**Background**

We supply robot arms to builders of grinding and polishing cells. They bolt the arm to their own stand, wire it to a separate control cabinet, and fit either a spindle or a gripper that presses the workpiece on a belt. They ask for a short, strong six-axis grinding robot arm for heavy castings and fittings. Abrasive dust settles on everything in these cells, and a stopped arm stops the line.

**Goals**

- Carry 50 kg in any pose, with the load's centre up to 100 mm in front of the tool face.
- Reach 1000 mm from the vertical axis to the wrist centre.
- Turn every axis at 130°/s or faster.
- Turn at least 300° on the base, and roll the forearm at least 110° each way.
- Return to a taught point within ±0.1 mm.
- Enclose all motors, and keep grinding dust out to IP5X.
- Hold the load when power fails.
- If the control fails, stop each of the three main axes mechanically just past its range, at full speed, without harm to its gearing.
- Let the cables from the base be renewed with the arm on its stand.

**Constraints**

- Mass: 180 kg, without the cabinet.
- Stand: top 400 × 340 mm, with eight M12 anchors at the corners of two rectangles, 294 × 282 and 222 × 354 mm. Both share the top's centre, and their second figure runs along the 400 mm side.
- Tool face: ISO 9409-1-80-6-M8.
- Supply: the cabinet runs on 380 V three-phase and holds the servo drives and the 24 V brake supply.
- Volume: 300 arms a year.
- Cost: parts at most 10,000 dollars an arm without the cabinet, with tooling written off over two years.

# The design

**Fifty kilos at full stretch**

The load sets almost everything, so I start there. I divide the 1000 mm reach into 150 mm from the vertical axis forward to the shoulder, 306 mm of upper arm, and 544 mm from the elbow to the wrist centre (537 along and 87 up). The tool face lies 172 mm beyond that. With the arm level and the load 100 mm out, the payload turns the shoulder with 490 N × 1.122 m = 550 N m. I estimate the arm's own weight at another 320, so axis 2 must hold about 870 N m. The elbow sees 490 × 0.816 = 400 plus about 130, or 530 N m. The wrist's bend and the forearm's roll see 490 × 0.272 = 133, or 138 with the wrist's own weight.

A balancer would relieve the shoulder, but it puts a spring or cylinder and two more pivots out in the dust. I would rather buy a bigger reducer. Axis 2 gets a two-stage cycloidal unit, 121:1, rated 900 N m and 2250 peak, with a Ø189 flange. The 600 N m unit would not hold the load there, but it suits axis 3. Both units contain their main bearings, so the upper arm can hang on one side without a second support. Motor 2 gives 11.9 N m × 121 × 0.8 = 1,150 N m, so holding takes 76 % of its continuous torque.

Gravity asks nothing of axis 1. Its 1.5 kW motor gives 4.77 × 122 × 0.8 = 465 N m. I count on 460, and on three times that, 1,380, at peak. Against the payload's 50 × 1.27² = 81 kg m² that is 17 rad/s², before the arm's own inertia.

For the last three axes I compare two layouts. Motors behind the elbow, driving through nested shafts, keep weight off the wrist, but need bevel gears and long hollow shafts that I would have to make. Motors near their joints cost weight: motor 5 (2.0 kg) and motor 6 (1.6 kg) add about 28 N m at the shoulder, half of what the reducer would otherwise have left. I put motor 4 in the elbow box, motor 5 across the fork and motor 6 inside the wrist body.

Strain wave gears suit the wrist because they are light, and on axis 4 hollow. Size 32 holds 178 N m on axes 4 and 5, and size 25 holds 87 on axis 6. Belts let motors 4 and 5 lie beside their axes. Both are the same 600 W motor with the same pulley, which helps the price.

The forearm hangs on one cross roller bearing, 70 × 100 × 13. At rest it sees about 350 N m, so its load is 2 × 350 / 0.085 = 8.2 kN plus 0.7 radial, against 27.7 kN static capacity. The wrist turns between two cross rollers 144.5 mm apart. The far one is clamped and locates the axis; the near one floats, so the cheeks' tolerances do not strain them. Twelve M6 on Ø48 clamp the wrist to its gear. At 11.3 kN each and a friction of 0.15 they grip 12 × 11.3 × 0.15 × 24 = 490 N m, above the 400 peak. But their bare heads press the cast wrist with 11,300 / 35 = 320 MPa, twice its yield, so they need a hardened ring, which isn't in the model yet.

**Cables that twist, dust that gets in**

A motor on the vertical axis would block the way for cables. Motor 1 therefore stands 81 mm behind it and drives a hollow reducer through 25 and 83 teeth. Two power cables, a power trunk and a signal cable rise through a fixed tube of 48 mm bore. They lie free over at least 0.51 m, so 175° of turn twists them by 343°/m; I buy torsion cable for 360.

At the shoulder and elbow the trunks bow round the far side in corrugated conduit. The wrist's leads pass through axis 4's hollow shaft, inside an acetal sleeve. They have 0.37 m free, which limits the roll to ±130° (351°/m).

Every outer cover sits on a 1 mm rubber gasket. The four output seals from axis 4 outward have a dust lip and run on steel tracks, hardened to 55 HRC and ground, with an oiled felt ring in the slot before each. A larger felt ring closes the base's seam.

**When the control fails**

Each main axis needs a stop that gives way before its gearing does. On axis 1 a lug on the turret meets the nose of one steel block, 0.4° past either end. The nose is 17.6 mm wide at its root and 19 thick, and the lug bears 44 mm out. It bends at 17.6² × 19 / 4 × 345 / 44 = 11.5 kN. That is about 1,800 N m at the axis, against the reducer's 2,450 peak. But 345 MPa is the steel's least yield, and at 460 the nose would reach that peak. The plate needs an upper limit on its strength, or the nose a narrower root.

Axes 2 and 3 have no room for a long nose. There a steel stop under three case screws carries two soft aluminium tubes, which fold. I estimate 26 kN at 81 mm (2,100 N m) for axis 2 and 17 kN at 76 mm (1,300) for axis 3, against peaks of 2,250 and 1,500. Axis 2 has only 7 % in hand, so a crush test must set its tubes' bore. The block and the tubes are renewed after a crash.

**Three hundred a year**

The price aim decides how the housings are made. Twelve shapes are hollow housings or covers. Milling them from solid wastes most of the block. If a permanent die costs 30,000 dollars, 600 arms in two years carry 50 dollars for each shape, or 600 an arm. Sand casting needs only patterns and core boxes, so I give the walls along the draw 1° of draft or more, and leave 3 mm of stock on the main machined faces.

Turret and upper arm are ductile iron. An aluminium upper arm with the same walls would bend about 2.4 times as far. For the housings from the elbow outward I use A356, because weight there loads the shoulder, and for the covers too, which carry little. The neck, collar and bearing carriers are turned from bar; plates, flat rings and the board's bracket are laser-cut sheet.

The base is A356 too, heat-treated to T6. In iron it would weigh 30 kg and bring the arm to 192; in aluminium it weighs 11. Its deck, 23 mm thick, carries reducer 1. I take it as a ring plate resting on the drum: the payload's 490 × 1.272 = 623 N m tilt it by 0.125 × 623 / (72 × 10⁹ × 0.023³) = 0.09 mrad, and the load sinks 0.11 mm, against 0.05 in iron. That leaves out the cable channel, so the give must be measured on the first arm.

Nine M12 hold the reducer there. To carry a crash's 1,800 N m by friction they need 1,800 / (9 × 0.15 × 0.0565) = 23.6 kN each, and I tighten them to 26. A bare head would put that on 90 mm², 290 MPa, where the casting yields at about 165. A hardened washer of Ø20 spreads it over 171 mm², which makes 152. The casting yields there at 28 kN, though, and a torque wrench scatters more than that allows, so each three heads need one larger hardened plate, which isn't in the model yet. The anchors' spots have room for ordinary Ø24 washers. The stop block's M10 are tightened to 49 kN, and 16 mm of thread in the A356 bear about 440 mm² × 140 MPa = 62.

On axes 2 and 3 the input gear sits on the motor's shaft and meshes inside the reducer, so both pilots must share a centre. On the turret they are ground in one holding; on the elbow both are set from one bored datum between them.

I buy the servo motors with brakes and absolute encoders, and also the reducers, bearings, seals, belts, connectors and cables.

**Putting it together, and getting back in**

Reducer 1, with its cable tube and centre gear, goes under the turret, and both go into the base. Motor 1 and the encoder board follow, then drive 2 and the upper arm. The elbow is built on the bench with drives 3 and 4, the fork with the complete wrist. Each then joins the arm at one flange. Belt 4 is reached through a window in the elbow, and belt 5 under an oval cover.

The base cables carry bare crimp contacts until they are through. A cord draws each one down the tube, through a channel under the base's deck and out at the connector box, so the arm stays bolted down.

**The account**

- **Payload:** met in torque on axis 3, 530 of 600 N m, and on axes 4 and 5, 138 of 178. Not shown on axis 2: its 870 of 900 rests on my estimate of the arm's weight, which must be summed part by part. At full stretch it has only some 30 N m of continuous torque left, so acceleration there comes out of its peak rating. A lasting grinding force can't, and the buyer must name it. The motors' heat under their covers is still to be worked out. The main bearings in reducers 1 to 3 still need checking for tilt.
- **Reach:** met, 1000 mm.
- **Speed:** met, 148°/s, and 222 on axis 4. Motors 2 and 3 then run at 2,985 of their 3,000 rpm, so there is no more to gain.
- **Base turn and roll:** met, 350° and ±130°. The roll can hardly grow with these leads.
- **Repeatability:** to be tested.
- **Enclosed motors:** met, all six. **IP5X:** to be tested. The two conduit loops stay outside, and reach about 318 mm from the arm's middle plane.
- **Holding without power:** every motor has a brake, which on axes 4 and 5 acts through the belt. Motor 2's must hold 870 / 121 = 7.2 N m; to be tested.
- **Crash stops:** to be tested. The forces stay under the reducers' peaks on axis 1 only if the plate's strength is capped or the nose's root narrowed, and on axes 2 and 3 by estimate; whether nose and tubes take the full energy needs a crash test.
- **Cable renewal:** met by the layout.
- **Mass:** met by my sum, about 174 kg against 180. With an iron base it would be 192.4; the aluminium one makes it 192.4 − 29.7 + 11.1 = 173.8. Turret and upper arm stay iron, as the price of stiffness. With only 6 kg to spare, the first arm must be weighed.
- **Stand and supply:** met. The 400 × 340 mm base has eight Ø14 holes, at 294 × 282 and 222 × 354. The arm holds no servo drives of its own, and its brakes take the cabinet's 24 V.
- **Tool face:** met in its threads, dowel hole, recess and rim. The flange is Ø118 at the back, and a tool that centres on the standard's Ø100 rim would not fit over that. The front 10 mm are therefore turned down to Ø100, which still leaves 6 mm of steel outside the M8 threads.
- **Cost:** not costed; the 10,000 dollars need quotes for castings and bought parts. Sand castings, laser-cut sheet and the shared wrist motor serve it.

design.py (build123d, millimetres) builds the pieces and their assembly, and ends with product, the parts list, where each made piece names the folder of its shop programs. Its other words: bodies: what moves as one, the first standing still; joins: how the copies of a body hold; joints: a tree, each at 0 in the pose drawn; flexible: thin and springy; couples: gears, screws, belts and cables; cables: drawn only; order: each copy with the way it comes from, and how far; show: about six seconds of the product at work; stands: false if it is held, hung or bolted down; mounted: what a wall, door or bench holds; yearly: how many are made in a year; spec: the ratings, loads, sizes and flows of such a product; drives: what moves each axis; tools: tool points with their payload; unit: two parts of one bought reducer or screw. Part 1 of 5:

FILE: design.py
"""Six-axis grinding robot: 50 kg payload, 1000 mm reach, all motors enclosed."""

import math
from functools import cache
from typing import NamedTuple

from build123d import *


# ---------------------------------------------------------------- axes
SHOULDER_X, SHOULDER_Z = -150, 354  # axis 2
ARM_LENGTH, ARM_LEAN = 306, 38.5  # axis 2 to axis 3; degrees back from upright
ELBOW_RISE, FOREARM_LENGTH = 87, 537  # axis 3 to axis 4, and on to the wrist centre
WRIST_DROOP, FLANGE_REACH = 50, 172  # degrees below the forearm; wrist centre to the flange face
BASE_TURN = 90  # axis 1 stands a quarter turn from its zero, which faces away from the connectors
RANGE_2, RANGE_3 = (ARM_LEAN - 63, ARM_LEAN + 105), (-80 - ARM_LEAN, 59 - ARM_LEAN)  # + leans forward; + folds
RANGE_4 = 130

# ---------------------------------------------------------------- shop sizes
DRAFT, STOCK, SPOT, PRINT = 1, 3, 1.5, 25  # castings: degrees, machining stock, stock under a screw's head, reach of a cored opening past its face
COVER_WALL = 4.5
FIT, PRESS, LEAD_IN = 0.04, 0.02, 0.6  # off a spigot, on a ground or bored bearing seat, chamfer
SNUG = 0.02  # off a motor's pilot, and off the pilots that set a gear mesh
MILLED = 0.1  # on a wide seat that only centres
RUN = 0.1  # between the parts of a bought unit
NIP = 0.2  # left open beside a clamped bearing ring, whose width may be 0.1 under size
GASKET, GASKET_GAP = 1, 0.8  # self-adhesive rubber sheet, as cut and as squeezed
EAR_R, EAR_HEIGHT = 7.5, 12  # inside the rims of the deep covers, round their screws
THIN_SHEET, RING_SHEET, MID_SHEET, THICK_SHEET = 1.9, 3.04, 4.76, 6.35
PITCH = {3: 0.5, 4: 0.7, 5: 0.8, 6: 1, 8: 1.25, 10: 1.5, 12: 1.75}
TAP_DRILL = {3: 2.5, 4: 3.3, 5: 4.2, 6: 5, 8: 6.8, 10: 8.5, 12: 10.2}
CLEAR = {3: 3.4, 4: 4.5, 5: 5.5, 6: 6.6, 8: 9, 10: 11, 12: 13.5}
HEAD = {3: 5.5, 4: 7, 5: 8.5, 6: 10, 8: 13, 10: 16, 12: 18}  # ISO 4762
COUNTERBORE = {4: 8, 5: 10, 6: 11, 8: 14, 10: 18, 12: 20}
NARROW_SINK = (7.5, 4.5)  # across and deep, for an M4 head in a narrow rim
DRILL_POINT = 140
DOWEL, DOWEL_LENGTH, DOWEL_OUT = 5, 14, 6  # ISO 2338; clocks each link on its drive
CORD, GROOVE_WIDTH, GROOVE_DEPTH = 2, 2.7, 1.55  # O-rings
MARK_D, MARK_DEPTH = 4, 5  # a pair of holes across each joint takes a two-pin gauge at the axis's zero

# ---------------------------------------------------------------- base
PLATE_WIDTH, PLATE_NEAR, PLATE_FAR, PLATE_CORNER = 340, 170, 230, 45
PLATE_THICK, PAD_THICK, PAD_FROM = 18, 20, 80
RELIEF_WIDTH, RELIEF_HEIGHT = 100, 4
ANCHOR_D, ANCHOR_SPOT, ANCHOR_EDGE, ANCHOR_ALONG = 14, 26, 23, 59  # for M12 anchors
DRUM_R, DRUM_TOP, DRUM_WALL, DRUM_FILLET = 149, 110, 12, 12
DECK_UNDER, DECK_TOP, DECK_HOLE = 27, 50, 84
CARRIER_SEAT, CARRIER_HEADS = 46, 29
CARRIER_WASHER = (13, 20, 2)  # hardened; keeps the screws' heads from sinking into the aluminium deck
CHANNEL_WIDTH, CHANNEL_TOP = 46, 38  # cable way under the deck, between the carrier's screws
HATCH_D, HATCH_DEPTH, HATCH_OPENING, HATCH_CIRCLE, HATCH_LEDGE = 250, 8, 216, 234, 16  # under the base
BOX_WIDTH, BOX_FACE, BOX_TOP = 162, 222, 103  # connector box behind the drum
BOX_ROOM, BOX_SILL, BOX_CEILING, BOX_WINDOW = 132, 34, 90, 100
PANEL_WIDTH, PANEL_HEIGHT, PANEL_MARGIN = 156, 78, 5
PANEL_Z = (BOX_SILL + BOX_CEILING) / 2
POWER_X, SIGNAL_X, SOCKET_BACK, SOCKET_PLATE, SOCKET_BARREL = -14, 43, 22, 4, 16
POWER_SOCKET, SIGNAL_SOCKET = (60, 48, 50), (42, 33, 32)  # flange, pitch of its screws, shell
EARTH_X, BOX_BACK = -59, 146  # earth screws on the connector plate and on the back wall of the box
LOCATOR_D, LOCATOR_AT = 8, (105, 140)  # two pins locate the base on its stand
STOP_ANGLE, STOP_TIP, STOP_ROOT, STOP_BACK = 4.6, 151.5, 203, 221  # the lug meets the stop block 0.4 degrees past the range of axis 1
STOP_WIDTH, STOP_THICK, STOP_PITCH, STOP_LEG, STOP_SCREW_Y = 100, 19.05, 78, 22, 187
FELT_D, FELT_THICK, FELT_SEAT = 286, 6, 4  # dust ring in the seam of axis 1

# ---------------------------------------------------------------- axis 1 drive
RING_D, RING_THICK, RING_PILOT, RING_CIRCLE = 250, 20, 210, 234  # reducer case
CARRIER_D, CARRIER_CIRCLE, SUN_D, SUN_TOP = 150, 113, 96, 122
TUBE_BORE, TUBE_D, TUBE_SEAT, TUBE_TOP, TUBE_FLANGE, TUBE_CIRCLE, TUBE_LIP = 48, 55, 57, 158, 80, 69, 5
MODULE, GEAR_TEETH, PINION_TEETH, BACKLASH = 1.5, 83, 25, 0.1
GEAR_FOOT, GEAR_WIDTH, GEAR_CIRCLE, PINION_WIDTH, PINION_HUB, PINION_LENGTH = 120, 16, 84, 18, 32, 30
MOTOR_1_X, MOTOR_1_Z = MODULE * (GEAR_TEETH + PINION_TEETH) / 2, 160
PINION_ROOM = 56
TUBE_BEARING, TUBE_SEAL = (55, 72, 9), (55, 68, 8)  # bore, outside, width: 6811, ISO 6194

# ---------------------------------------------------------------- turret and hood
TURRET_FOOT, SKIRT_TOP, SKIRT_ROUND, LEDGE_COVE = 111, 180, 12, 5
TURRET_HALF, TURRET_FRONT, TURRET_TOP, TURRET_CORNER = 88, 139, 266, 15
GEAR_ROOM_TOP, TURRET_FLOOR, TURRET_CEILING = 144, 163, 252
ROOM_HALF, ROOM_FRONT, ROOM_R, ROOM_BACK, ROOM_MOUTH = 76, 127, 141, 134, -33
POST_X, POST_Y, POST_D, POST_THREAD = -21, 113, 27, 10  # posts for DIN 580 lifting eyes, which turn clear of the hood
LUG_TIP, LUG_FOOT, LUG_TOP, LUG_WIDTH = 166, 116, 130, 15
WALL_HOLES_AT, WALL_HOLES_PITCH = (62, 246), (43, 13)
NIPPLE_Z, DRAIN_Z, DRAIN_ANGLE = 141, 153, -36
DRAIN_POCKET_R, DRAIN_POCKET_D = 102, 16  # cored up from the gear room to the drain, clear of the seat of motor 1
GLAND_AT = (-72, 218)  # far wall
HOOD_FRONT, HOOD_TOP, HOOD_KNEE, HOOD_SLOPE, HOOD_BEVEL, HOOD_SHOULDER = -59, 404, -33, 20, (25, 28), 317
FLUTE_X, FLUTE_Y, FLUTE_R, FLUTE_FLOOR, FLUTE_CIRCLE, FLUTE_ANGLE = 43, 82, 8, 276, 143, 14
BRACKET_X, BRACKET_FOOT, BRACKET_WIDTH, BRACKET_HEIGHT, BRACKET_BEND = -35, 17, 90, 106, 2
BRACKET_SCREW_X, BRACKET_SCREW_Y = -45.5, 28
BOARD_SIZE, BOARD_CORNER, BOARD_PITCH, BOARD_THICK, BOARD_Z, STANDOFF = (90, 68), 2, (80, 58), 1.6, 336, 8
CELL_AT, CELL_HOLES, CELL_HOLE = (0, 21), (-23.25, 6), 2.6  # the lithium cell's holder and its pegs
BOARD_PLUGS, ENCODER_1_PLUG = {"trunk": 27, "supply": 7, "axis 2": -24}, (0, -4)  # along the board's lower edge, and on its face
CLIP_Z, CLIP_WIDTH, CLIP_BAND, CLIP_TAB, CLIP_REACH = 281, 12, 1.5, 1.6, 6.5  # clips under the board grip the signal cables on their bared screens

# ---------------------------------------------------------------- shoulder
SHOULDER_R, LOBE_R, LOBE_AT, LOBE_BLEND = 88.5, 40.5, (48, -84), 75
SHOULDER_SEAT, SHOULDER_FRONT, SHOULDER_BEVEL, SHOULDER_POCKET = 90, 225, 26, 178  # from the middle plane
SHOULDER_SCREW_R, SHOULDER_SCREW_ANGLES, POCKET_R = 78, (0, 68, 180, 248), 9
MOTOR_2_SEAT, MOTOR_2_TURN, BULKHEAD = 25, -11, 15
LOBE_WAY_AT, LOBE_WAY_D = (53, -97), 36  # cable way from the turret into the cover
REDUCER_SEAT, CASE_THICK, CARRIER_OUT = 72, 20, 35  # axes 2 and 3
CASE_BOSS, CASE_FLARE = 16, 10  # on the far side the shoulder flares by 6 to the flange of reducer 2, the smallest that holds the payload: length of the seat and of its flare
HOOD_NOTCH = 6  # the far corner of the hood stands back from that flange

# ---------------------------------------------------------------- upper arm
HUB_2_R, HUB_3_R = 88, 81
ARM_NEAR, ARM_FAR, ARM_WALL, ARM_ROUND, ARM_WEB, ARM_RIB = 94, 162, 9, 8, 12, 7
CAP_D, CAP_OPENING, CAP_CIRCLE, CAP_SEAT, CAP_RIM, CAP_HEIGHT, CAP_CROWN, CAP_ROOF = 140, 116, 128, 164, 7, 24, 78, 7  # far side
HUB_WELL = 22  # wider than a hub's bolt circle

# ---------------------------------------------------------------- stops of axes 2 and 3
DOG_WIDTH, DOG_THICK, DOG_CORNER, DOG_SINK = 26, 25.4, 1.5, 8
CRUSH_ANGLE, CRUSH_LENGTH, CRUSH_SUNK = 46, 36, 5  # degrees from a dog's middle to that of a crush tube; its free length, and its depth in the dog
CRUSH_D, OVERRUN = 20.5, 1.5  # the arm meets a crush tube so many degrees past the range
REBATE_DEPTH, REBATE_PLAY, REBATE_HORN = 26, 3.5, 56  # cast in the arm's hubs, where the dogs run; it opens through the arm's sides up to the horn

# ---------------------------------------------------------------- elbow, about axis 3
ELBOW_FRONT, ELBOW_BACK, ELBOW_TOP, ELBOW_CHIN, ELBOW_CHIN_SLOPE = -164, 4, 203, 7, 29.5
ELBOW_HALF, ELBOW_BEVEL, ELBOW_BLEND, ELBOW_WALL, ELBOW_SEAT = 70, 22, 4, 7, 76
BOSS_D, BOSS_FACE, BUMP_R, BUMP_FACE, BUMP_Y = 139, -189, 21, -180, 162
BAR_XS, BAR_WIDTH, BAR_TOP, BAR_HOLES = (-112, -52), 23, 211, 54
SIDE_PAD_AT, SIDE_PAD_SIZE, SIDE_PAD_PITCH = (-98.5, 117.5), (46, 24), 26
SCALLOP_R, CORNER_R, CORNER_HALF, CORNER_RAMP = 83.5, 88.5, 13, 6  # elbow cover: radii, and degrees of a corner lobe
SPUR_ANGLE, SPUR_LENGTH, SPUR_R, SPUR_KINK, SPUR_ROOT = 153, 127, 36, 111, 46  # its arm
ELBOW_COVER_FRONT, ELBOW_COVER_BEVEL, ELBOW_POCKET, ELBOW_SCREW_R = 245, 25, 204, 73
SPUR_WAY_D, MOTOR_3_PLAY = 44, 2  # cable way; between the cover's milled ears and motor 3
BAFFLE_Z, BAFFLE_THICK, BAFFLE_BORE, BAFFLE_CIRCLE = 54, 8, 42, 70  # holds the grease at reducer 3
LID_FOOT, LID_BACK, LID_BEVEL, LID_POCKET, LID_SCREW_YS, LID_SCREW_Z = 88, 28, 13, 10, (102, 171), 62
MOUTH_FOOT, MOUTH_HALF, MOUTH_LIP = 108, 53, 16  # opening under the lid
RIB_TOP, RIB_WIDTH = -125, 14  # ribs for motor 4
CASE_RIB_D, CASE_RIB_DEPTH = 168, 20  # inside the box, round the threads for reducer 3's case; from its seat
WINDOW_AT, WINDOW_SIZE, WINDOW_RIM = (-94, 134), (106, 68), 10  # in the far wall, over belt 4
TRUNK_AT, TRUNK_FLANGE, TRUNK_PITCH, TRUNK_CUTOUT = (-95, 141), (113, 43.5, 5.5), (103, 32), (82, 35)  # rectangular connector, size 16 B
TRUNK_SHELL, TRUNK_HEIGHT, TRUNK_HOOD, TRUNK_INSERT, TRUNK_ENTRY = (93, 43), 29, 76, (80, 34), 22
LOOM_CLIP_AT, LOOM_CLIP_Z, LOOM_CLIP_D = (-82, 107), 54, 16  # on the near wall; holds the leads that twist in axis 4
LOOP_BACK = -20  # how far they run back along axis 4 before they turn to the clip
ARM_EARTH_Y = 25  # earth screw in the upper arm, beside axis 3

# ---------------------------------------------------------------- belts
BELT_PITCH, BELT_WIDTH, BELT_BACK, PITCH_LINE, TOOTH_WIDTH, TOOTH_DEPTH = 5, 9, 1.7, 0.57, 3.175, 2.2  # HTD 5M
PULLEY_TEETH, HOLLOW_TEETH, BELT_4_SPAN, BELT_5_SPAN = 32, 40, 69.7, 140
PULLEY_HUB_D, PULLEY_HUB, PULLEY_RIM_D, PULLEY_RIM, PULLEY_FACE = 24, 7, 56, 2, 11
PULLEY_LENGTH = PULLEY_HUB + PULLEY_RIM + PULLEY_FACE
HOLLOW_SHAFT, HOLLOW_BORE, HOLLOW_HUB_D, HOLLOW_HUB, HOLLOW_FACE = 33, 26, 45, 10, 12.5
MOTOR_PLATE_SIZE, MOTOR_PLATE_PITCH, MOTOR_PLATE_CORNER, SLOT_TRAVEL = (66, 88), (28, 76), 12, 6
BLOCK_X, BLOCK_SIZE, BLOCK_CORNER, BLOCK_PITCH, BOLT_HEIGHT, BOLT_LENGTH = 88, (12, 32, 10), 2, 20, 4.5, 30

# ---------------------------------------------------------------- bearings and seals of the wrist's drives: bore, outside, width
REAR_BEARING_4, FRONT_BEARING_4, INPUT_SEAL_4, CROSS_ROLLER_4, OUTPUT_SEAL_4 = (35, 47, 7), (30, 42, 7), (35, 47, 7), (70, 100, 13), (80, 100, 7)
REAR_BEARING_5, FRONT_BEARING_5, INPUT_SEAL_5, CROSS_ROLLER_5, OUTPUT_SEAL_5 = (17, 30, 7), (10, 26, 8), (17, 30, 5), (90, 106, 8), (90, 110, 8)
IDLE_BEARING, IDLE_SEAL, CROSS_ROLLER_6, OUTPUT_SEAL_6 = CROSS_ROLLER_5, OUTPUT_SEAL_4, (50, 74, 10), (70, 90, 10)
FELT_4, FELT_5, IDLE_FELT, FELT_6 = (80, 91, 1.5), (90, 104, 3), (80, 94, 6), (70, 100, 1.5)  # oiled rings shut the slots in front of the output seals
FELT_SLOT = 1.3  # that of axes 4 and 6
SPRING_4, SPRING_5, SPRING_GAP, SPRING_STRIP = (36, 41), (20, 25), 2, 0.4  # wave springs behind the inputs' front bearings: bore and outside, fitted height, thickness
WAVES_4, WAVES_5, FREE_HEIGHT_4, FREE_HEIGHT_5 = 5, 3, 2.6, 2.5  # of those springs
SPLINE_STEP, CUP_WALL, CUP_FLOOR, CUP_BOSS, CAM_WIDTH, CAM_GAP = 2, 1, 3, (66, 18.5), 11, 0.5  # inside the strain wave gears
INPUT_COVER, INPUT_LIP, INPUT_PLUG_R = 8, 1, 36  # thickness, lip between bearing and seal, place of the grease plugs

# ---------------------------------------------------------------- collar and neck, from the boss face forward
COLLAR_D, COLLAR_END, RETAINER_END = 129, 36.5, 50.5
ROLLER_4_AT, ROLLER_4_LIP, COLLAR_CIRCLE, CARTRIDGE_DEPTH = 27.5, 91, 119, 24
NECK_START, NECK_D, NECK_END, NECK_FLANGE = RETAINER_END + FELT_SLOT, 92, 107, 11.5
NECK_WEB, NECK_BORE = 56.5, 76
TAIL_SIDE, TAIL_CORNER, TAIL_SPIGOT, TAIL_SPIGOT_LENGTH, TAIL_SCREWS = 114, 18, 84, 4, (52, 96)
TAIL_PIN_R, TAIL_PIN_OUT, TAIL_PIN_LENGTH = 51, 12, 32  # two locating pins, each with a nut that draws it
SLEEVE_BORE, SLEEVE_D, SLEEVE_FLANGE, SLEEVE_LIP, SLEEVE_END = 21, 24, 32, 2, -60  # its flange lies between reducer and neck
CLAMP_THICK, CLAMP_SQUEEZE, CLAMP_SLIT, CLAMP_LANES = 12, 0.4, 0.5, (5, 14)  # a slit rubber disc grips the leads in the fork's tail

# ---------------------------------------------------------------- fork, about axis 5
OVAL_R, OVAL_SPAN = 65.5, 141
CHEEK_IN, CHEEK_OUT, FORK_THROAT, FORK_WEDGE = 67, 104, 76.5, 25
FORK_END = FOREARM_LENGTH + BOSS_FACE - NECK_END
TAIL_BLEND = ((4, 7.5, 172), (22, 6, 172), (50, 1.5, 143), (62, 0, 127), (72, 0, 118), (82, 0, TAIL_SIDE))  # behind the oval's centre, swell above and below, width
RECESS_R, RECESS_FLOOR, LEDGE_UNDER = 52, 89, 76
SPLINE_5_FACE, BUSH_FLOOR, BUSH_BORE = 80, 75, 85  # reducer 5 and the steel bush that carries the wrist's near bearing
FORK_ROOM, FORK_WINDOW, TAIL_BORE = (144, 96, 88, 28), (146, 86, 64, 8), 78  # centre, length, height, corner
OVAL_RIM, OVAL_DOME_R, OVAL_HEIGHT, OVAL_SCREW_R, OVAL_SCREW_X = 9, 52, 25, 60, 18
IDLE_SEAT, IDLE_SHOULDER, IDLE_BORE, IDLE_SPIGOT, IDLE_CIRCLE = 88, 95, 56, 61, 69  # hollow ring
IDLE_SEAL_AT, IDLE_TRACK_END = 70, 80  # the far cheek's oil seal, and the end of its track on the hollow ring
IDLE_LEAD_IN = (75.5, 30)  # that track enters the seal from the lip's side: small end and angle of its cone, ISO 6194-1
KEEPER_D, KEEPER_R, KEEPER_EAR, KEEPER_PLAY = 110, 57, 8, 1  # the ring that clamps the far bearing in its cheek
LEAD_CLIP_AT, LEAD_CLIP_D = (80, -12.5), 12  # holds the leads of motor 6 in the far cheek
LOOP_R, LOOP_LEVELS = 37, (-118, -109)  # the service loops of its power and encoder leads round axis 5, under the far cover

# ---------------------------------------------------------------- wrist, along axis 6
BARREL_R, BARREL_HALF, NOSE_ROOT_R, NOSE_D, NOSE_END = 62, 65, 60.5, 127, 122
WRIST_WALL, WRIST_WEB, PORT_X, PORT_BOSS = 8, 38, 86, (15, 65.5)
NOSE_CORE, NOSE_CORE_FROM, NOSE_CORE_TOP, NOSE_BORE_END = 88, 37, 39, 69
MOTOR_6_FACE, FLANGE_GROOVES, GREASE_ROOM_D, ADAPTER_BACK, ADAPTER_CIRCLE = 75, (79, 90.3), 44, 106, 117
FLANGE_D, FLANGE_THICK = 118, 22
ADAPTER_FLANGE, ADAPTER_D, ADAPTER_END = 8, 107, FLANGE_REACH - FLANGE_THICK - FELT_SLOT
TOOL_CIRCLE, TOOL_RECESS, TOOL_RECESS_DEPTH, TOOL_DOWEL, TOOL_BORE = 80, 50, 6, 8, 22  # ISO 9409-1-80-6-M8
TOOL_RIM, TOOL_RIM_DEPTH = 100, 10  # the front of the flange, on which a tool may centre


class Motor(NamedTuple):
    """An AC servo with brake and encoder. Lengths run back from the flange face, the shaft forward."""

    frame: float
    corner: float
    flange: float
    stator_end: float
    brake_end: float
    length: float
    brake_d: float
    encoder_d: float
    pilot: float
    circle: float
    screw: int
    shaft: float
    shoulder: float
    reach: float
    key: float
    key_length: float
    plug: int
    plug_angle: float


class Cycloid(NamedTuple):
    """A two-stage cycloidal reducer; its input gear reaches back to the motor."""

    flange: float
    pilot: float
    pilot_length: float
    case_circle: float
    case_screw: int
    carrier: float
    arm_circle: float
    arm_screw: int
    motor_gap: float
    tie_screw: float


class Wave(NamedTuple):
    """A strain wave reducer. Lengths run from the front of its flange toward the output."""

    flange: float
    thick: float
    pilot: float
    nose: float
    recess: float
    circle: float
    screws: int
    cup: float
    cup_end: float
    output: float
    length: float
    output_circle: float
    output_screws: int
    dowel_circle: float


class Dog(NamedTuple):
    """A stop on three case screws of a cycloidal reducer: its middle, the ends that have a crush tube, that tube's bore, and its shear sleeves (bore, outside, length)."""

    reducer: Cycloid
    angle: float
    r: float
    ends: tuple
    crush_bore: float
    sleeve: tuple


# bought drives
MOTOR_1 = Motor(100, 10, 12, 100, 142, 175, 84, 64, 95, 115, 8, 19, 10, 40, 6, 25, 23, 150)
MOTOR_2 = Motor(130, 28, 12, 119, 161, 191, 110, 76, 110, 145, 8, 22, 8, 55, 6, 40, 23, 45)
MOTOR_3 = MOTOR_2._replace(stator_end=91, brake_end=133, length=163, plug_angle=0)
WRIST_MOTOR = Motor(60, 6, 7, 78, 106, 136, 58, 54, 50, 70, 5, 14, 10, 29.8, 5, 12, 16, 0)  # axes 4 and 5
MOTOR_6 = WRIST_MOTOR._replace(stator_end=54, brake_end=82, length=118, plug=12)
MOTOR_PILOT, SOCKET_STUB = 3, 7
PLUGS = {16: (20, 18), 8: (12, 16)}  # thread: diameter, length; without their boots
POWER_PLUG_D, POWER_PLUG_RISE, POWER_PLUG_REACH = 27, 45, 60  # angled M23: from the socket to the cable's axis, and from the socket's axis to the end of the cable clamp
LONG_PLUGS, ANGLED_HEIGHT, ANGLED_REACH = {12: (16, 50), 8: (12, 50)}, 16, 15  # of motor 6; of motor 4
CARRIER_SEAL = 36  # O-ring round the input gear's bore, inside the carrier's screws
REDUCER_2 = Cycloid(189, 148, 32, 168, 8, 120, 96, 10, REDUCER_SEAT + MOTOR_2_SEAT, 80)
REDUCER_3 = Cycloid(176, 136, 24, 153, 6, 110, 86, 10, REDUCER_SEAT + ELBOW_SEAT, 130)
CASE_SCREWS = 16
CASE_START = 180 / CASE_SCREWS
DOG_2, DOG_3 = Dog(REDUCER_2, 303.75, 81, (1, -1), 16, (8.5, 14, 16)), Dog(REDUCER_3, 101.25, 76, (1, -1), 17, (9, 11, 14))
REDUCER_4 = Wave(110, 14, 90, 2, 88, 100, 16, 82.5, 26, 70, 30.5, 54, 8, 54)  # size 32, a gear set without bearings
REDUCER_5 = REDUCER_4._replace(length=34, output_circle=48, output_screws=12, dowel_circle=61)
REDUCER_6 = Wave(107, 10, 86, 32.5, 71, 96, 12, 64.5, 20, 63, 36, 36, 6, 36)  # size 25, a housed unit

# ---------------------------------------------------------------- cables
TRUNK_D, SIGNAL_D, POWER_D, LIGHT_D, ENCODER_D, BEND = 12, 10, 9, 6.5, 5, 3.1  # bend radius in diameters
CONDUIT_D, CONDUIT_BEND = 28, 84.5  # corrugated, size 23; it bows round the far side of axes 2 and 3
TRUNK_OFF, SIGNAL_OFF, EARTH_OFF = 5.1, -6.1, 8.5  # side by side in the conduit
GLAND_FLANGE, GLAND_PITCH, GLAND_HOLE, GLAND_BARREL = 52, 42, 40, 38
GLAND_PLATE, GLAND_SHANK, GLAND_HEIGHT = 5, 6, 30

# ---------------------------------------------------------------- where each link lies; z of these frames is -y
SIDE = Plane.XZ.location
SHOULDER = Pos(SHOULDER_X, 0, SHOULDER_Z) * SIDE
ARM = SHOULDER * Rot(0, 0, 90 - ARM_LEAN)
ELBOW = Pos((ARM * Pos(ARM_LENGTH, 0, 0)).position) * SIDE
FORK = ELBOW * Pos(-FOREARM_LENGTH, ELBOW_RISE, 0)
WRIST = FORK * Rot(0, 0, 180 + WRIST_DROOP)
NECK = ELBOW * Pos(BOSS_FACE, ELBOW_RISE, 0) * Plane(origin=(0, 0, 0), x_dir=(0, 1, 0), z_dir=(-1, 0, 0)).location  # z forward
NOSE = WRIST * Plane.YZ.location  # z toward the tool
FLIP = Rot(180, 0, 0)


# ================================================================ patterns and features
def sin(angle):
    return math.sin(math.radians(angle))


def cos(angle):
    return math.cos(math.radians(angle))


def tan(angle):
    return math.tan(math.radians(angle))


def polar(r, angle, centre=(0, 0)):
    return centre[0] + r * cos(angle), centre[1] + r * sin(angle)


def ring(d, count, start=0, centre=(0, 0)):
    return [polar(d / 2, start + 360 * k / count, centre) for k in range(count)]


def corners(size, centre=(0, 0)):
    return [(centre[0] + u * size[0] / 2, centre[1] + v * size[1] / 2) for u, v in ((1, 1), (-1, 1), (-1, -1), (1, -1))]


def spot(side, level, u, v):
    """A point of a face that looks toward side ("+X" to "-Z"); u and v are the other two coordinates."""
    return Vector({"X": (level, u, v), "Y": (u, level, v), "Z": (u, v, level)}[side[1]])


def face_plane(side, level, u=0, v=0):
    return Plane(spot(side, level, u, v), x_dir=spot(side, 0, 1, 0), z_dir=spot(side, int(side[0] + "1"), 0, 0))


def places(holes):
    return [face_plane(holes.side, holes.level, *point).location for point in holes.points]


def revolved(profile):
    """A solid about z through (radius, z) points."""
    with BuildPart() as part:
        with BuildSketch(Plane.XZ):
            Polygon(*profile, align=None)
        revolve(axis=Axis.Z)
    return part.part


def point_length(d):
    return d / 2 / tan(DRILL_POINT / 2)


class Tapped(NamedTuple):
    """Threads of a size and depth; a blind one is drilled three pitches deeper."""

    side: str
    level: float
    points: list
    size: int
    depth: float
    through: bool = False

    @property
    def drilled(self):
        return self.depth + (0 if self.through else 3 * PITCH[self.size])

    def tool(self):
        r, core = self.size / 2, TAP_DRILL[self.size] / 2
        tip = [(0, -self.depth)] if self.through else [(core, -self.depth), (core, -self.drilled), (0, -self.drilled - point_length(2 * core))]
        return revolved([(0, 0), (r, 0), (r, -self.depth), *tip])


class Drilled(NamedTuple):
    """Plain holes from the face that a head bears on, with a counterbore or spot face above it."""

    side: str
    level: float
    points: list
    d: float
    depth: float
    sunk: float = 0
    height: float = 0
    reamed: bool = False

    def tool(self):
        r = self.d / 2
        top = [(0, self.height), (self.sunk / 2, self.height), (self.sunk / 2, 0)] if self.sunk else [(0, 0)]
        return revolved([*top, (r, 0), (r, -self.depth), (0, -self.depth - point_length(self.d))])


class Seat(NamedTuple):
    """A bored seat with a lead-in, opened from a cored hole of the rough diameter."""

    side: str
    level: float
    points: list
    d: float
    depth: float
    rough: float
    lead_in: float = LEAD_IN

    def tool(self):
        r = self.d / 2
        mouth = [(r + self.lead_in, 0), (r, -self.lead_in)] if self.lead_in else [(r, 0)]
        return revolved([(0, 0), *mouth, (r, -self.depth), (0, -self.depth)])


class Faced(NamedTuple):
    """A milled face: the stock above it goes, within a rounded rectangle."""

    side: str
    level: float
    points: list
    width: float
    length: float
    corner: float
    height: float = 2 * STOCK
    angle: float = 0

    def tool(self):
        with BuildPart() as part:
            extrude(rounded(self.width, self.length, self.corner, angle=self.angle), self.height)
        return part.part


def disc(side, level, centre, d, height=2 * STOCK):
    return Faced(side, level, [centre], d, d, d / 2, height)


def bolt_holes(side, level, points, size, depth, height=0):
    return Drilled(side, level, points, CLEAR[size], depth, COUNTERBORE[size] if height else 0, height)


def sunk_holes(side, face, points, through):
    """For M4 screws whose heads lie under the face of a narrow rim."""
    d, height = NARROW_SINK
    return Drilled(side, face - int(side[0] + "1") * height, points, CLEAR[4], through - height, d, height)


def dowel_hole(side, level, point, depth):
    return Drilled(side, level, [point], DOWEL + 0.02, depth, reamed=True)


def output_points(wave):
    return ring(wave.output_circle, wave.output_screws, 180 / wave.output_screws)


def dowel_point(wave):
    return wave.dowel_circle / 2, 0


class Port(NamedTuple):
    """A tapped cross hole, drilled in a jig along -z of its place."""

    place: Location
    size: int
    depth: float
    drilled: float

    def tool(self):
        r, core = self.size / 2, TAP_DRILL[self.size] / 2
        return revolved([(0, 1), (r, 1), (r, -self.depth), (core, -self.depth), (core, -self.drilled), (0, -self.drilled - core / tan(59))])


class Mark(NamedTuple):
    """A mastering hole, drilled in a jig along -z of its place."""

    place: Location

    def tool(self):
        r = MARK_D / 2
        return revolved([(0, 2), (r, 2), (r, -MARK_DEPTH), (0, -MARK_DEPTH - r / tan(59))])


def radial(r, angle, z, centre=(0, 0)):
    """A place on a cylinder about z, looking outward."""
    return Plane((*polar(r, angle, centre), z), x_dir=(0, 0, 1), z_dir=(*polar(1, angle), 0)).location


def machine(*features):
    """Cuts faces, seats and holes into the part that is being built."""
    for feature in features:
        tool = feature.tool()
        with Locations(*([feature.place] if isinstance(feature, (Port, Mark)) else places(feature))):
            add(tool, mode=Mode.SUBTRACT)


def threads(*tapped):
    """The tapped holes of a piece, as the product lists them."""
    return [{"male": False, "d": t.size, "pitch": PITCH[t.size], "from": list(at.position), "to": list((at * Pos(0, 0, -t.depth)).position)}
            for t in tapped for at in ([t.place] if isinstance(t, Port) else places(t))]


class Turned(NamedTuple):
    """A stepped round piece from start along z: (diameter, z where it ends) outside and inside; outer corners are chamfered.
    One outer step may begin with a cone: (its number, small diameter, angle)."""

    start: float
    outside: list
    inside: list = ()
    edge: float = LEAD_IN
    cone: tuple = ()

    def contour(self, inner=False):
        """(radius, z) points of the outside or the bore, with z rising."""
        steps, sign = (self.inside, -1) if inner else (self.outside, 1)
        points, z0 = [], self.start
        for k, (d, z1) in enumerate(steps):
            ends = []
            for other, z, way in ((k - 1, z0, 1), (k + 1, z1, -1)):
                drop = sign * (d - steps[other][0]) / 2 if 0 <= other < len(steps) else self.edge * 2
                edge = min(self.edge, drop / 2) if d and drop > 0 else 0
                ends.append([(d / 2 - sign * edge, z), (d / 2, z + way * edge)] if edge else [(d / 2, z)])
            if self.cone and self.cone[0] == k and not inner:
                _, small, angle = self.cone
                ends[0] = [(small / 2, z0), (d / 2, z0 + (d - small) / 2 / tan(angle))]
            points += ends[0] + ends[1][::-1]
            z0 = z1
        return points

    def solid(self):
        bore = self.contour(True) if self.inside else [(0, self.start), (0, self.outside[-1][1])]
        return revolved(self.contour() + bore[::-1])


def rounded(width, length, corner, centre=(0, 0), angle=0):
    """A rounded rectangle, a slot or a circle."""
    with BuildSketch() as sketch:
        with Locations(centre):
            if 2 * corner >= width:
                Circle(corner)
            elif 2 * corner >= length:
                SlotOverall(width, length, rotation=angle)
            else:
                RectangleRounded(width, length, corner, rotation=angle)
    return sketch.sketch


def circle(d, centre=(0, 0)):
    return rounded(d, d, d / 2, centre)


def polygon(*points, corner=0):
    with BuildSketch() as sketch:
        Polygon(*points, align=None)
        if corner:
            fillet(sketch.vertices(), corner)
    return sketch.sketch


def sector(inner, outer, start, end, beyond=0, corner=0):
    """Part of a ring from one angle to another; its end faces stand a length beyond them."""
    out, back = [[polar(r, angle) for angle in (start - more, (start + end) / 2, end + more)] for r in (outer, inner) for more in [math.degrees(math.asin(beyond / r))]]
    with BuildSketch() as sketch:
        with BuildLine():
            ThreePointArc(*out)
            Line(out[-1], back[-1])
            ThreePointArc(*back[::-1])
            Line(back[0], out[0])
        make_face()
        if corner:
            fillet(sketch.vertices(), corner)
    return sketch.sketch


def prism(sketch, start, end, plane=Plane.XY, taper=0):
    """The sketch drawn from start to end along the plane's normal, narrowing by the taper."""
    with BuildPart() as part:
        extrude(sketch, abs(end - start), taper=taper)
        if end < start:
            mirror(about=Plane.XY, mode=Mode.REPLACE)
    return part.part.moved(plane.offset(start).location)


def drafted(sketch, half, plane=Plane.XY):
    """The sketch drawn both ways from a parting plane, with draft."""
    with BuildPart() as part:
        extrude(sketch, half, taper=DRAFT)
        mirror(about=Plane.XY)
    return part.part.moved(plane.location)


def span(u0, u1, v0, v1):
    return polygon((u0, v0), (u1, v0), (u1, v1), (u0, v1))


def flat_edges(part, axis, level):
    return part.edges().filter_by(lambda edge: all(abs(Vector(edge @ t).dot(axis.direction) - level) < 1e-3 for t in (0, 0.5, 1)))


def gasket(outline, opening, holes, size=4):
    with BuildPart() as part:
        with BuildSketch():
            add(outline)
            add(opening, mode=Mode.SUBTRACT)
            with Locations(*holes):
                Circle(CLEAR[size] / 2, mode=Mode.SUBTRACT)
        extrude(amount=GASKET)
    return part.part


# ================================================================ base
CENTRE = [(0, 0)]
PLATE_CENTRE, PLATE_LENGTH = (0, (PLATE_FAR - PLATE_NEAR) / 2), PLATE_FAR + PLATE_NEAR
ANCHORS = [point for x, y in ((ANCHOR_EDGE, ANCHOR_ALONG), (ANCHOR_ALONG, ANCHOR_EDGE))
           for point in corners((PLATE_WIDTH - 2 * x, PLATE_LENGTH - 2 * y), PLATE_CENTRE)]
CARRIER_POINTS = [polar(CARRIER_CIRCLE / 2, group + step) for group in (30, 150, 270) for step in (-22, 0, 22)]
CARRIER_DOWEL = polar(CARRIER_CIRCLE / 2, 210)
CARRIER_HOLES = bolt_holes("-Z", CARRIER_HEADS, CARRIER_POINTS, 12, DECK_TOP - CARRIER_HEADS, STOCK)._replace(sunk=CARRIER_WASHER[1] + 0.5)
PANEL_POINTS = [(x * (PANEL_WIDTH / 2 - PANEL_MARGIN), z * (PANEL_HEIGHT / 2 - PANEL_MARGIN)) for x in (-1, 0, 1) for z in (-1, 1)]
STOP_POINTS, STOP_FRONT = ring(STOP_PITCH, 2, 0, (0, STOP_SCREW_Y)), STOP_SCREW_Y - STOP_LEG / 2
BASE_MARK = Mark(radial(DRUM_R, 45 + BASE_TURN, DRUM_TOP - 10))
BASE_CUTS = [
    Faced("-Z", 0, [PLATE_CENTRE], PLATE_WIDTH + 10, PLATE_LENGTH + 10, 25),
    Seat("-Z", 0, CENTRE, HATCH_D, HATCH_DEPTH, HATCH_OPENING, 0),
    Tapped("-Z", HATCH_DEPTH, ring(HATCH_CIRCLE, 6), 4, HATCH_LEDGE - HATCH_DEPTH, True),
    CARRIER_HOLES,
    Drilled("-Z", 0, [(side * LOCATOR_AT[0], LOCATOR_AT[1]) for side in (1, -1)], LOCATOR_D, PAD_THICK + 1, reamed=True),
    disc("+Z", DRUM_TOP, (0, 0), 2 * DRUM_R + 20),
    Faced("+Z", DRUM_TOP, [(0, (DRUM_R + STOP_BACK) / 2)], STOP_WIDTH + 30, STOP_BACK - DRUM_R + 24, 25),
    Seat("+Z", DRUM_TOP, CENTRE, FELT_D, FELT_SEAT, 2 * (DRUM_R - DRUM_WALL), 0),
    Seat("+Z", DECK_TOP, CENTRE, CARRIER_D + MILLED, DECK_TOP - CARRIER_SEAT, DECK_HOLE),
    dowel_hole("+Z", CARRIER_SEAT, CARRIER_DOWEL, CARRIER_SEAT - DECK_UNDER + 2),
    Tapped("+Z", DRUM_TOP, STOP_POINTS, 10, 19),
    Drilled("+Z", PAD_THICK - SPOT, ANCHORS, ANCHOR_D, PAD_THICK, ANCHOR_SPOT, 2),
    Faced("+Y", BOX_FACE, [(0, PANEL_Z + 10)], BOX_WIDTH + 60, PANEL_HEIGHT + 23, 25),
    Tapped("+Y", BOX_FACE, [(x, PANEL_Z + z) for x, z in PANEL_POINTS], 4, 9),
    Tapped("+Y", BOX_BACK, [(EARTH_X, PANEL_Z)], 5, 9),
]


@cache
def base_skin():
    foot_r = DRUM_R + (DRUM_TOP - PLATE_THICK) * tan(DRAFT)
    with BuildPart() as part:
        extrude(Plane.XY.offset(-STOCK) * rounded(PLATE_WIDTH, PLATE_LENGTH, PLATE_CORNER, PLATE_CENTRE), PAD_THICK + STOCK, taper=DRAFT)
        fillet(flat_edges(part, Axis.Z, PAD_THICK), 3)
        with Locations((0, 0, PLATE_THICK)):  # between the four corner pads
            Box(2 * PAD_FROM, 2 * PLATE_LENGTH, PAD_THICK, align=(Align.CENTER, Align.CENTER, Align.MIN), mode=Mode.SUBTRACT)
            Box(2 * PLATE_WIDTH, 2 * PAD_FROM, PAD_THICK, align=(Align.CENTER, Align.CENTER, Align.MIN), mode=Mode.SUBTRACT)
        with BuildSketch(Plane.XZ) as drum:
            Polygon((0, 10), (foot_r + 15, 10), (foot_r + 15, PLATE_THICK + 0.3), (foot_r, PLATE_THICK + 0.3),
                    (DRUM_R - STOCK * tan(DRAFT), DRUM_TOP + STOCK), (0, DRUM_TOP + STOCK), align=None)
            fillet(drum.vertices().sort_by_distance((foot_r, PLATE_THICK))[0], DRUM_FILLET)
        revolve(axis=Axis.Z)
        box_length = BOX_FACE + STOCK + 1.5 - 100
        box = prism(rounded(BOX_WIDTH + 3, box_length, 4, (0, 100 + box_length / 2)), 10, BOX_TOP, taper=DRAFT)
        add(box)
        pad = rounded(STOP_WIDTH + 4, STOP_BACK - STOP_FRONT + 4, 5, (0, (STOP_FRONT + STOP_BACK) / 2))
        extrude(Plane.XY.offset(BOX_TOP - 1) * pad, DRUM_TOP + STOCK - BOX_TOP + 1, taper=3 * DRAFT)
        half = RELIEF_WIDTH / 2
        extrude(Plane.XZ * polygon((-half - 8, -4), (half + 8, -4), (half, RELIEF_HEIGHT), (-half, RELIEF_HEIGHT)), PLATE_LENGTH, both=True, mode=Mode.SUBTRACT)
    return part.part


@cache
def base_room():
    inside, hatch = DRUM_R - DRUM_WALL, HATCH_D / 2 - STOCK
    with BuildPart() as part:
        with BuildSketch(Plane.XZ) as section:
            Polygon((0, -PRINT), (hatch, -PRINT), (hatch, HATCH_DEPTH - STOCK), (HATCH_OPENING / 2, HATCH_DEPTH - STOCK), (HATCH_OPENING / 2, HATCH_LEDGE),
                    (inside, HATCH_LEDGE), (inside, DECK_UNDER), (DECK_HOLE / 2, DECK_UNDER), (DECK_HOLE / 2, DECK_TOP), (inside, DECK_TOP),
                    (inside, DRUM_TOP + PRINT), (0, DRUM_TOP + PRINT), align=None)
            fillet([v for v in section.vertices() if abs(v.X - inside) < 0.01 and v.Y < DRUM_TOP], 5)
        revolve(axis=Axis.Z)
        add(prism(rounded(BOX_ROOM, BOX_CEILING - BOX_SILL, 8, (0, PANEL_Z)), -BOX_BACK, -BOX_FACE - PRINT, Plane.XZ))
        add(prism(rounded(BOX_WINDOW, BOX_CEILING - HATCH_LEDGE, 8, (0, (BOX_CEILING + HATCH_LEDGE) / 2)), -CARRIER_D / 2 - 12, -DRUM_R - 25, Plane.XZ))
        add(prism(rounded(CHANNEL_WIDTH, CHANNEL_TOP - HATCH_LEDGE, 5, (0, (CHANNEL_TOP + HATCH_LEDGE) / 2)), 0, -HATCH_OPENING / 2, Plane.XZ))
        for point in STOP_POINTS:
            add(prism(circle(24, point), BOX_CEILING + 1, BOX_CEILING - 8, taper=15), mode=Mode.SUBTRACT)
    return part.part


def make_base():
    with BuildPart() as part:
        add(base_skin())
        add(base_room(), mode=Mode.SUBTRACT)
        machine(*BASE_CUTS, BASE_MARK)
    return part.part


# ================================================================ turret, parted at y = 0
AXIS_2 = (SHOULDER_X, SHOULDER_Z)
MOTOR_1_AT = (MOTOR_1_X, 0)
RING_POINTS = ring(RING_CIRCLE, 12, 15)
HOOD_POINTS = [(FLUTE_X, FLUTE_Y), polar(FLUTE_CIRCLE, FLUTE_ANGLE), polar(FLUTE_CIRCLE, -FLUTE_ANGLE), (FLUTE_X, -FLUTE_Y)]
BRACKET_POINTS = [(BRACKET_SCREW_X, y) for y in (-BRACKET_SCREW_Y, BRACKET_SCREW_Y)]
GLAND_FACE = TURRET_HALF - SPOT

TURRET_CUTS = [
    disc("-Z", TURRET_FOOT, (0, 0), 2 * DRUM_R + 10, 7),
    Seat("-Z", TURRET_FOOT, CENTRE, RING_PILOT + MILLED, 9, RING_PILOT - 2 * STOCK),
    Seat("-Z", GEAR_ROOM_TOP, CENTRE, TUBE_SEAL[1], TUBE_SEAL[2], TUBE_D + 4),
    Tapped("-Z", TURRET_FOOT, RING_POINTS, 10, 18),
    Faced("+Z", TURRET_TOP, [(HOOD_FRONT - 0.5 + 110, 0)], 220, 270, 25),
    Faced("+Z", MOTOR_1_Z, [(MOTOR_1_X - 0.5, 0)], MOTOR_1.frame + 4, MOTOR_1.frame + 3, 10, STOCK + 1),
    Seat("+Z", MOTOR_1_Z, [MOTOR_1_AT], MOTOR_1.pilot, MOTOR_PILOT + GROOVE_DEPTH, MOTOR_1.pilot - 12, 0),
    *[Tapped("+Z", MOTOR_1_Z, [polar(MOTOR_1.circle / 2, side * angle, MOTOR_1_AT) for side in (1, -1)], MOTOR_1.screw, MOTOR_1_Z - GEAR_ROOM_TOP, through)
      for angle, through in ((45, False), (135, True))],
    Tapped("+Z", TURRET_TOP, HOOD_POINTS, 5, 13),
    Tapped("+Z", TURRET_TOP, BRACKET_POINTS, 4, 8),
    Tapped("+Z", TURRET_TOP, [(POST_X, POST_Y), (POST_X, -POST_Y)], POST_THREAD, 20),
    Faced("-Y", -SHOULDER_SEAT, [(SHOULDER_X + 4, SHOULDER_Z - 22)], 200, 240, 25),
    Faced("-Y", -MOTOR_2_SEAT, [AXIS_2], MOTOR_2.frame + 3, MOTOR_2.frame + 3, MOTOR_2.corner + 1, STOCK + 1, MOTOR_2_TURN),
    Seat("-Y", -MOTOR_2_SEAT, [AXIS_2], MOTOR_2.pilot, MOTOR_PILOT + 1, MOTOR_2.pilot - 10),
    Tapped("-Y", -MOTOR_2_SEAT, ring(MOTOR_2.circle, 4, 45 + MOTOR_2_TURN, AXIS_2), MOTOR_2.screw, 15),
    Tapped("-Y", -SHOULDER_SEAT, [polar(SHOULDER_SCREW_R, angle, AXIS_2) for angle in SHOULDER_SCREW_ANGLES], 6, 14),
    Tapped("-Y", -TURRET_HALF, corners(WALL_HOLES_PITCH, WALL_HOLES_AT), 5, 7),
    disc("+Y", REDUCER_SEAT, AXIS_2, REDUCER_2.flange + 5),
    Faced("+Y", GLAND_FACE, [GLAND_AT], GLAND_FLANGE + 6, GLAND_FLANGE + 6, 10, 2),
    Seat("+Y", REDUCER_SEAT, [AXIS_2], REDUCER_2.pilot, REDUCER_2.pilot_length + 2, REDUCER_2.pilot - 2 * STOCK),
    Tapped("+Y", REDUCER_SEAT, ring(REDUCER_2.case_circle, CASE_SCREWS, CASE_START, AXIS_2), REDUCER_2.case_screw, 16),
    disc("+Y", ROOM_HALF - 1, GLAND_AT, GLAND_HOLE, GLAND_FACE - ROOM_HALF + 1),
    Tapped("+Y", GLAND_FACE, corners((GLAND_PITCH,) * 2, GLAND_AT), 4, GLAND_FACE - ROOM_HALF, True),
]
NIPPLE_PORT = Port(radial(DRUM_R, 180, NIPPLE_Z), 6, 8, DRUM_R - RING_PILOT / 2 + 6)
DRAIN_PORT = Port(radial(DRUM_R, DRAIN_ANGLE, DRAIN_Z), 10, 14, DRUM_R - DRAIN_POCKET_R)
SHOULDER_PORTS = [Port(SHOULDER * radial(SHOULDER_R + 0.7, angle, -20), 8, 11.5, 17) for angle in (205, 95)]  # grease in and out
TURRET_PORTS = [NIPPLE_PORT, DRAIN_PORT, *SHOULDER_PORTS]
TURRET_MARKS = [Mark(radial(DRUM_R, 45, TURRET_FOOT + 10)), Mark(SHOULDER * radial(SHOULDER_R, 225, -42))]


def shoulder_outline(inset=0):
    """The shoulder's circle and its lobe, about axis 2."""
    gap = math.hypot(*LOBE_AT)
    to_hub, to_lobe = SHOULDER_R + LOBE_BLEND, LOBE_R + LOBE_BLEND
    angle = math.degrees(math.atan2(LOBE_AT[1], LOBE_AT[0]) - math.acos((to_hub**2 + gap**2 - to_lobe**2) / (2 * to_hub * gap)))
    blend = polar(to_hub, angle)
    lobe_angle = math.degrees(math.atan2(blend[1] - LOBE_AT[1], blend[0] - LOBE_AT[0]))
    hub, lobe = SHOULDER_R - inset, LOBE_R - inset
    with BuildSketch() as sketch:
        with BuildLine():
            ThreePointArc(polar(hub, 0), polar(hub, 120), polar(hub, angle))
            RadiusArc(polar(hub, angle), polar(lobe, lobe_angle, LOBE_AT), LOBE_BLEND + inset)
            ThreePointArc(polar(lobe, lobe_angle, LOBE_AT), polar(lobe, -70, LOBE_AT), polar(lobe, 0, LOBE_AT))
            Line(polar(lobe, 0, LOBE_AT), polar(hub, 0))
        make_face()
    return sketch.sketch


def turret_plan(half, rear_r, front, corner, back=None):
    """Flat sides and a round back; the front is round (a radius) or flat (a negative x)."""
    with BuildSketch() as sketch:
        Circle(rear_r)
        add(span(front if front < 0 else 0, back or rear_r + 1, -half, half), mode=Mode.INTERSECT)
        if front > 0:
            with BuildSketch() as nose:
                Circle(front)
                Rectangle(front, 2 * half, align=(Align.MAX, Align.CENTER), mode=Mode.INTERSECT)
        fillet([v for v in sketch.vertices() if abs(abs(v.Y) - half) < 0.01 and (v.X > 1 or 0 < front < -2 * v.X)], corner)
    return sketch.sketch


def turret_walls():
    """The turret's plan with the two posts for lifting eyes."""
    with BuildSketch() as plan:
        add(turret_plan(TURRET_HALF, DRUM_R, TURRET_FRONT, TURRET_CORNER))
        for side in (1, -1):
            with BuildLine():
                root, tip = side * ROOM_HALF, (POST_X, side * POST_Y)
                left, right = polar(POST_D / 2, side * 176, tip), polar(POST_D / 2, side * 4, tip)
                Polyline(left, (left[0] - 1.8, root), (right[0] + 1.8, root), right)
                ThreePointArc(right, polar(POST_D / 2, side * 90, tip), left)
            make_face()
        fillet([v for v in plan.vertices() if abs(abs(v.Y) - TURRET_HALF) < 0.01 and abs(v.X - POST_X) < POST_D], LEDGE_COVE + 1)
    return plan.sketch


def case_boss():
    """The seat of reducer 2's flange, about axis 2; it is flat toward the hood."""
    r, face, root = REDUCER_2.flange / 2, -REDUCER_SEAT - STOCK, CASE_BOSS - REDUCER_SEAT
    with BuildPart() as part:
        add(revolved([(0, face), (r, face), (r + (root - face) * tan(DRAFT), root), (SHOULDER_R - 1, root + CASE_FLARE), (0, root + CASE_FLARE)]))
        add(drafted(span(-2 * r, SHOULDER_R + 2, -2 * r, 2 * r), -face), mode=Mode.INTERSECT)
    return part.part


@cache
def turret_skin():
    low, high = TURRET_FOOT - STOCK - DRUM_R * tan(DRAFT), TURRET_TOP + STOCK + 2
    shoulder, ledge = (DRUM_R, SKIRT_TOP - SKIRT_ROUND + 2), (DRUM_R - SKIRT_ROUND, SKIRT_TOP)
    crown = (0, SKIRT_TOP + ledge[0] * tan(2 * DRAFT))
    with BuildPart() as cove:  # between ledge and walls; it runs out at the skirt's round
        add(revolved([crown, (2 * ledge[0], 2 * SKIRT_TOP - crown[1]), (2 * ledge[0], low), (0, low)]).moved(Rot(0, 0, 180)))
        add(prism(turret_walls(), shoulder[1], high))
        fillet([edge for edge in cove.edges(Select.NEW) if edge.center().Z < crown[1]], LEDGE_COVE)
        add(revolved([(0, shoulder[1]), (ledge[0] - 1, shoulder[1]), (ledge[0] - 1, SKIRT_TOP - 1), (ledge[0] - 17, SKIRT_TOP + 15), (0, SKIRT_TOP + 15)]), mode=Mode.INTERSECT)
    with BuildPart() as part:
        with BuildSketch(Plane.XZ.rotated((0, 0, 180))):
            with BuildLine():
                Polyline(ledge, crown, (0, low - 1), (DRUM_R, low - 1), shoulder)
                RadiusArc(shoulder, ledge, -SKIRT_ROUND)
            make_face()
        revolve(axis=Axis.Z)
        add(prism(turret_walls(), shoulder[1], high + 1))
        add(cove.part)
        step = SHOULDER_X + SHOULDER_R - 3
        side_view = polygon((-DRUM_R - 9, low), (DRUM_R + 9, low), (DRUM_R + 9, high), (step, high), (step, TURRET_TOP - 6), (-DRUM_R - 9, TURRET_TOP - 6))
        add(drafted(side_view, DRUM_R + 1, Plane.XZ), mode=Mode.INTERSECT)
        for level in (SHOULDER_SEAT + STOCK, -REDUCER_SEAT - STOCK):
            add(prism(shoulder_outline(-1), 0, level, Plane(SHOULDER), DRAFT))
        add(case_boss().moved(SHOULDER))
        lug = rounded(30, LUG_TOP - LUG_FOOT, 2, (15 - LUG_TIP, (LUG_TOP + LUG_FOOT) / 2))
        add(drafted(lug, LUG_WIDTH / 2, Plane.XZ))
    return part.part


def gear_room(reducer, motor_seat):
    """The grease room of axis 2 or 3, from the reducer's seat to the motor's pilot."""
    wide, neck, pilot = reducer.pilot / 2 + STOCK, reducer.pilot / 2 - STOCK, MOTOR_2.pilot / 2 - 5
    step, bulkhead = reducer.pilot_length + 4 - REDUCER_SEAT, motor_seat - BULKHEAD - 7
    return revolved([(0, -REDUCER_SEAT - PRINT), (neck, -REDUCER_SEAT - PRINT), (neck, step), (wide, step + 2 * STOCK), (wide, bulkhead - 6),
                     (wide - 6, bulkhead), (pilot, bulkhead + 7), (pilot, motor_seat + PRINT), (0, motor_seat + PRINT)])


@cache
def turret_room():
    room = turret_plan(ROOM_HALF, ROOM_R, ROOM_FRONT, 10, ROOM_BACK)
    with BuildPart() as part:
        add(prism(room, TURRET_FLOOR, TURRET_CEILING))
        add(prism(turret_plan(ROOM_HALF, ROOM_R, ROOM_MOUTH, 10, ROOM_BACK), TURRET_CEILING, TURRET_TOP + PRINT))
        add(prism(circle(RING_PILOT - 2 * STOCK), TURRET_FOOT - PRINT, GEAR_ROOM_TOP))
        add(prism(circle(PINION_ROOM, MOTOR_1_AT), GEAR_FOOT - STOCK, GEAR_ROOM_TOP))
        add(prism(circle(TUBE_D + 4), GEAR_ROOM_TOP, TURRET_FLOOR))
        add(prism(circle(MOTOR_1.pilot - 12, MOTOR_1_AT), GEAR_ROOM_TOP - 8, TURRET_FLOOR))
        add(prism(circle(DRAIN_POCKET_D, polar(DRAIN_POCKET_R, DRAIN_ANGLE)), GEAR_ROOM_TOP - 8, DRAIN_Z + 1))
        add(gear_room(REDUCER_2, MOTOR_2_SEAT).moved(SHOULDER))
        well = rounded(MOTOR_2.frame + 5, MOTOR_2.frame + 5, MOTOR_2.corner + 2, angle=MOTOR_2_TURN)
        add(prism(well, MOTOR_2_SEAT + STOCK, SHOULDER_SEAT + PRINT, Plane(SHOULDER)))
        add(prism(circle(LOBE_WAY_D, LOBE_WAY_AT), 20, SHOULDER_SEAT + PRINT, Plane(SHOULDER)))
    return part.part


def make_turret():
    with BuildPart() as part:
        add(turret_skin())
        add(turret_room(), mode=Mode.SUBTRACT)
        machine(*TURRET_CUTS, *TURRET_PORTS, *TURRET_MARKS)
    return part.part


# ================================================================ covers
def flute(centre, angle, r, start, end, taper):
    """A round-ended screw pocket that opens toward the angle; it widens toward its end."""
    wide = r + abs(end - start) * tan(taper)
    return prism(rounded(2 * wide + 30, 2 * wide, wide, polar(15, angle, centre), angle), end, start, taper=taper)


HOOD_RIM = TURRET_TOP + GASKET_GAP
HOOD_ANGLES = (90, FLUTE_ANGLE, -FLUTE_ANGLE, -90)
HOOD_HOLES = bolt_holes("+Z", FLUTE_FLOOR, HOOD_POINTS, 5, FLUTE_FLOOR - HOOD_RIM + 1, 2)
HOOD_CUTS = [Faced("-Z", HOOD_RIM, [(45, 0)], 240, 210, 25), HOOD_HOLES]


def hood_notch(inset=0):
    back, side = HOOD_FRONT + HOOD_NOTCH + inset, REDUCER_SEAT - 2 - 0.4 * inset
    return polygon((back, side), (back, DRUM_R), (SHOULDER_X, DRUM_R), (SHOULDER_X, side + SHOULDER_X - back))


def hood_body(inset):
    """The hood's outside, or with an inset the room in it."""
    foot, (across, down) = HOOD_RIM - STOCK, HOOD_BEVEL
    half, top = TURRET_HALF - 2 - inset, HOOD_TOP - 1.07 * inset
    bevel = (across - 0.55 * inset, down - 0.55 * inset)
    gable = polygon((-half - bevel[0], 0), (half + bevel[0], 0), (half + bevel[0], top - 2 * bevel[1]), (half - bevel[0], top),
                    (bevel[0] - half, top), (-half - bevel[0], top - 2 * bevel[1]), corner=5)
    cone = DRUM_R - 1 - 1.3 * inset
    with BuildPart() as part:
        add(prism(turret_plan(TURRET_HALF - inset, DRUM_R - inset, -110, TURRET_CORNER - inset), foot, HOOD_TOP + 1, taper=DRAFT))
        add(prism(gable, -120, DRUM_R + 5, Plane.YZ), mode=Mode.INTERSECT)
        start = face_plane("+X", -120, 0, (HOOD_KNEE + 120) * tan(HOOD_SLOPE))
        extrude(start * gable, 300, dir=(cos(HOOD_SLOPE), 0, -sin(HOOD_SLOPE)), mode=Mode.INTERSECT)
        with BuildSketch(Plane.XZ.rotated((0, 0, -90))):
            Polygon((cone + 7.8, HOOD_SHOULDER - 10), (cone + 7.8, HOOD_TOP), (cone - 39, HOOD_TOP), (cone - 39, HOOD_SHOULDER + 50), align=None)
        revolve(axis=Axis.Z, revolution_arc=180, mode=Mode.SUBTRACT)
        with BuildSketch(Plane.XZ):  # the front follows the shoulder
            with Locations(AXIS_2):
                Circle(HOOD_FRONT - SHOULDER_X + inset)
                Rectangle(2 * (HOOD_FRONT - SHOULDER_X + inset), SHOULDER_Z, align=(Align.CENTER, Align.MAX))
        extrude(amount=DRUM_R, both=True, mode=Mode.SUBTRACT)
        add(prism(hood_notch(inset), foot, HOOD_TOP), mode=Mode.SUBTRACT)
        r, root = REDUCER_2.flange / 2 + 2 + inset, CASE_BOSS + 2 - REDUCER_SEAT + 0.4 * inset  # clear of the seat of reducer 2
        add(revolved([(0, -DRUM_R), (r, -DRUM_R), (r, root), (r - CASE_FLARE, root + CASE_FLARE), (0, root + CASE_FLARE)]).moved(SHOULDER), mode=Mode.SUBTRACT)
    return part.part


@cache
def hood_skin():
    with BuildPart() as part:
        add(hood_body(0))
        for point, angle in zip(HOOD_POINTS, HOOD_ANGLES):
            add(flute(point, angle, FLUTE_R - 0.5, FLUTE_FLOOR + SPOT, HOOD_TOP, DRAFT), mode=Mode.SUBTRACT)
    return part.part


@cache
def hood_room():
    with BuildPart() as part:
        add(hood_body(COVER_WALL))
        for point, angle in zip(HOOD_POINTS, HOOD_ANGLES):
            add(flute(point, angle, FLUTE_R + COVER_WALL - 1, HOOD_RIM - 2 * STOCK, HOOD_TOP, DRAFT), mode=Mode.SUBTRACT)
    return part.part
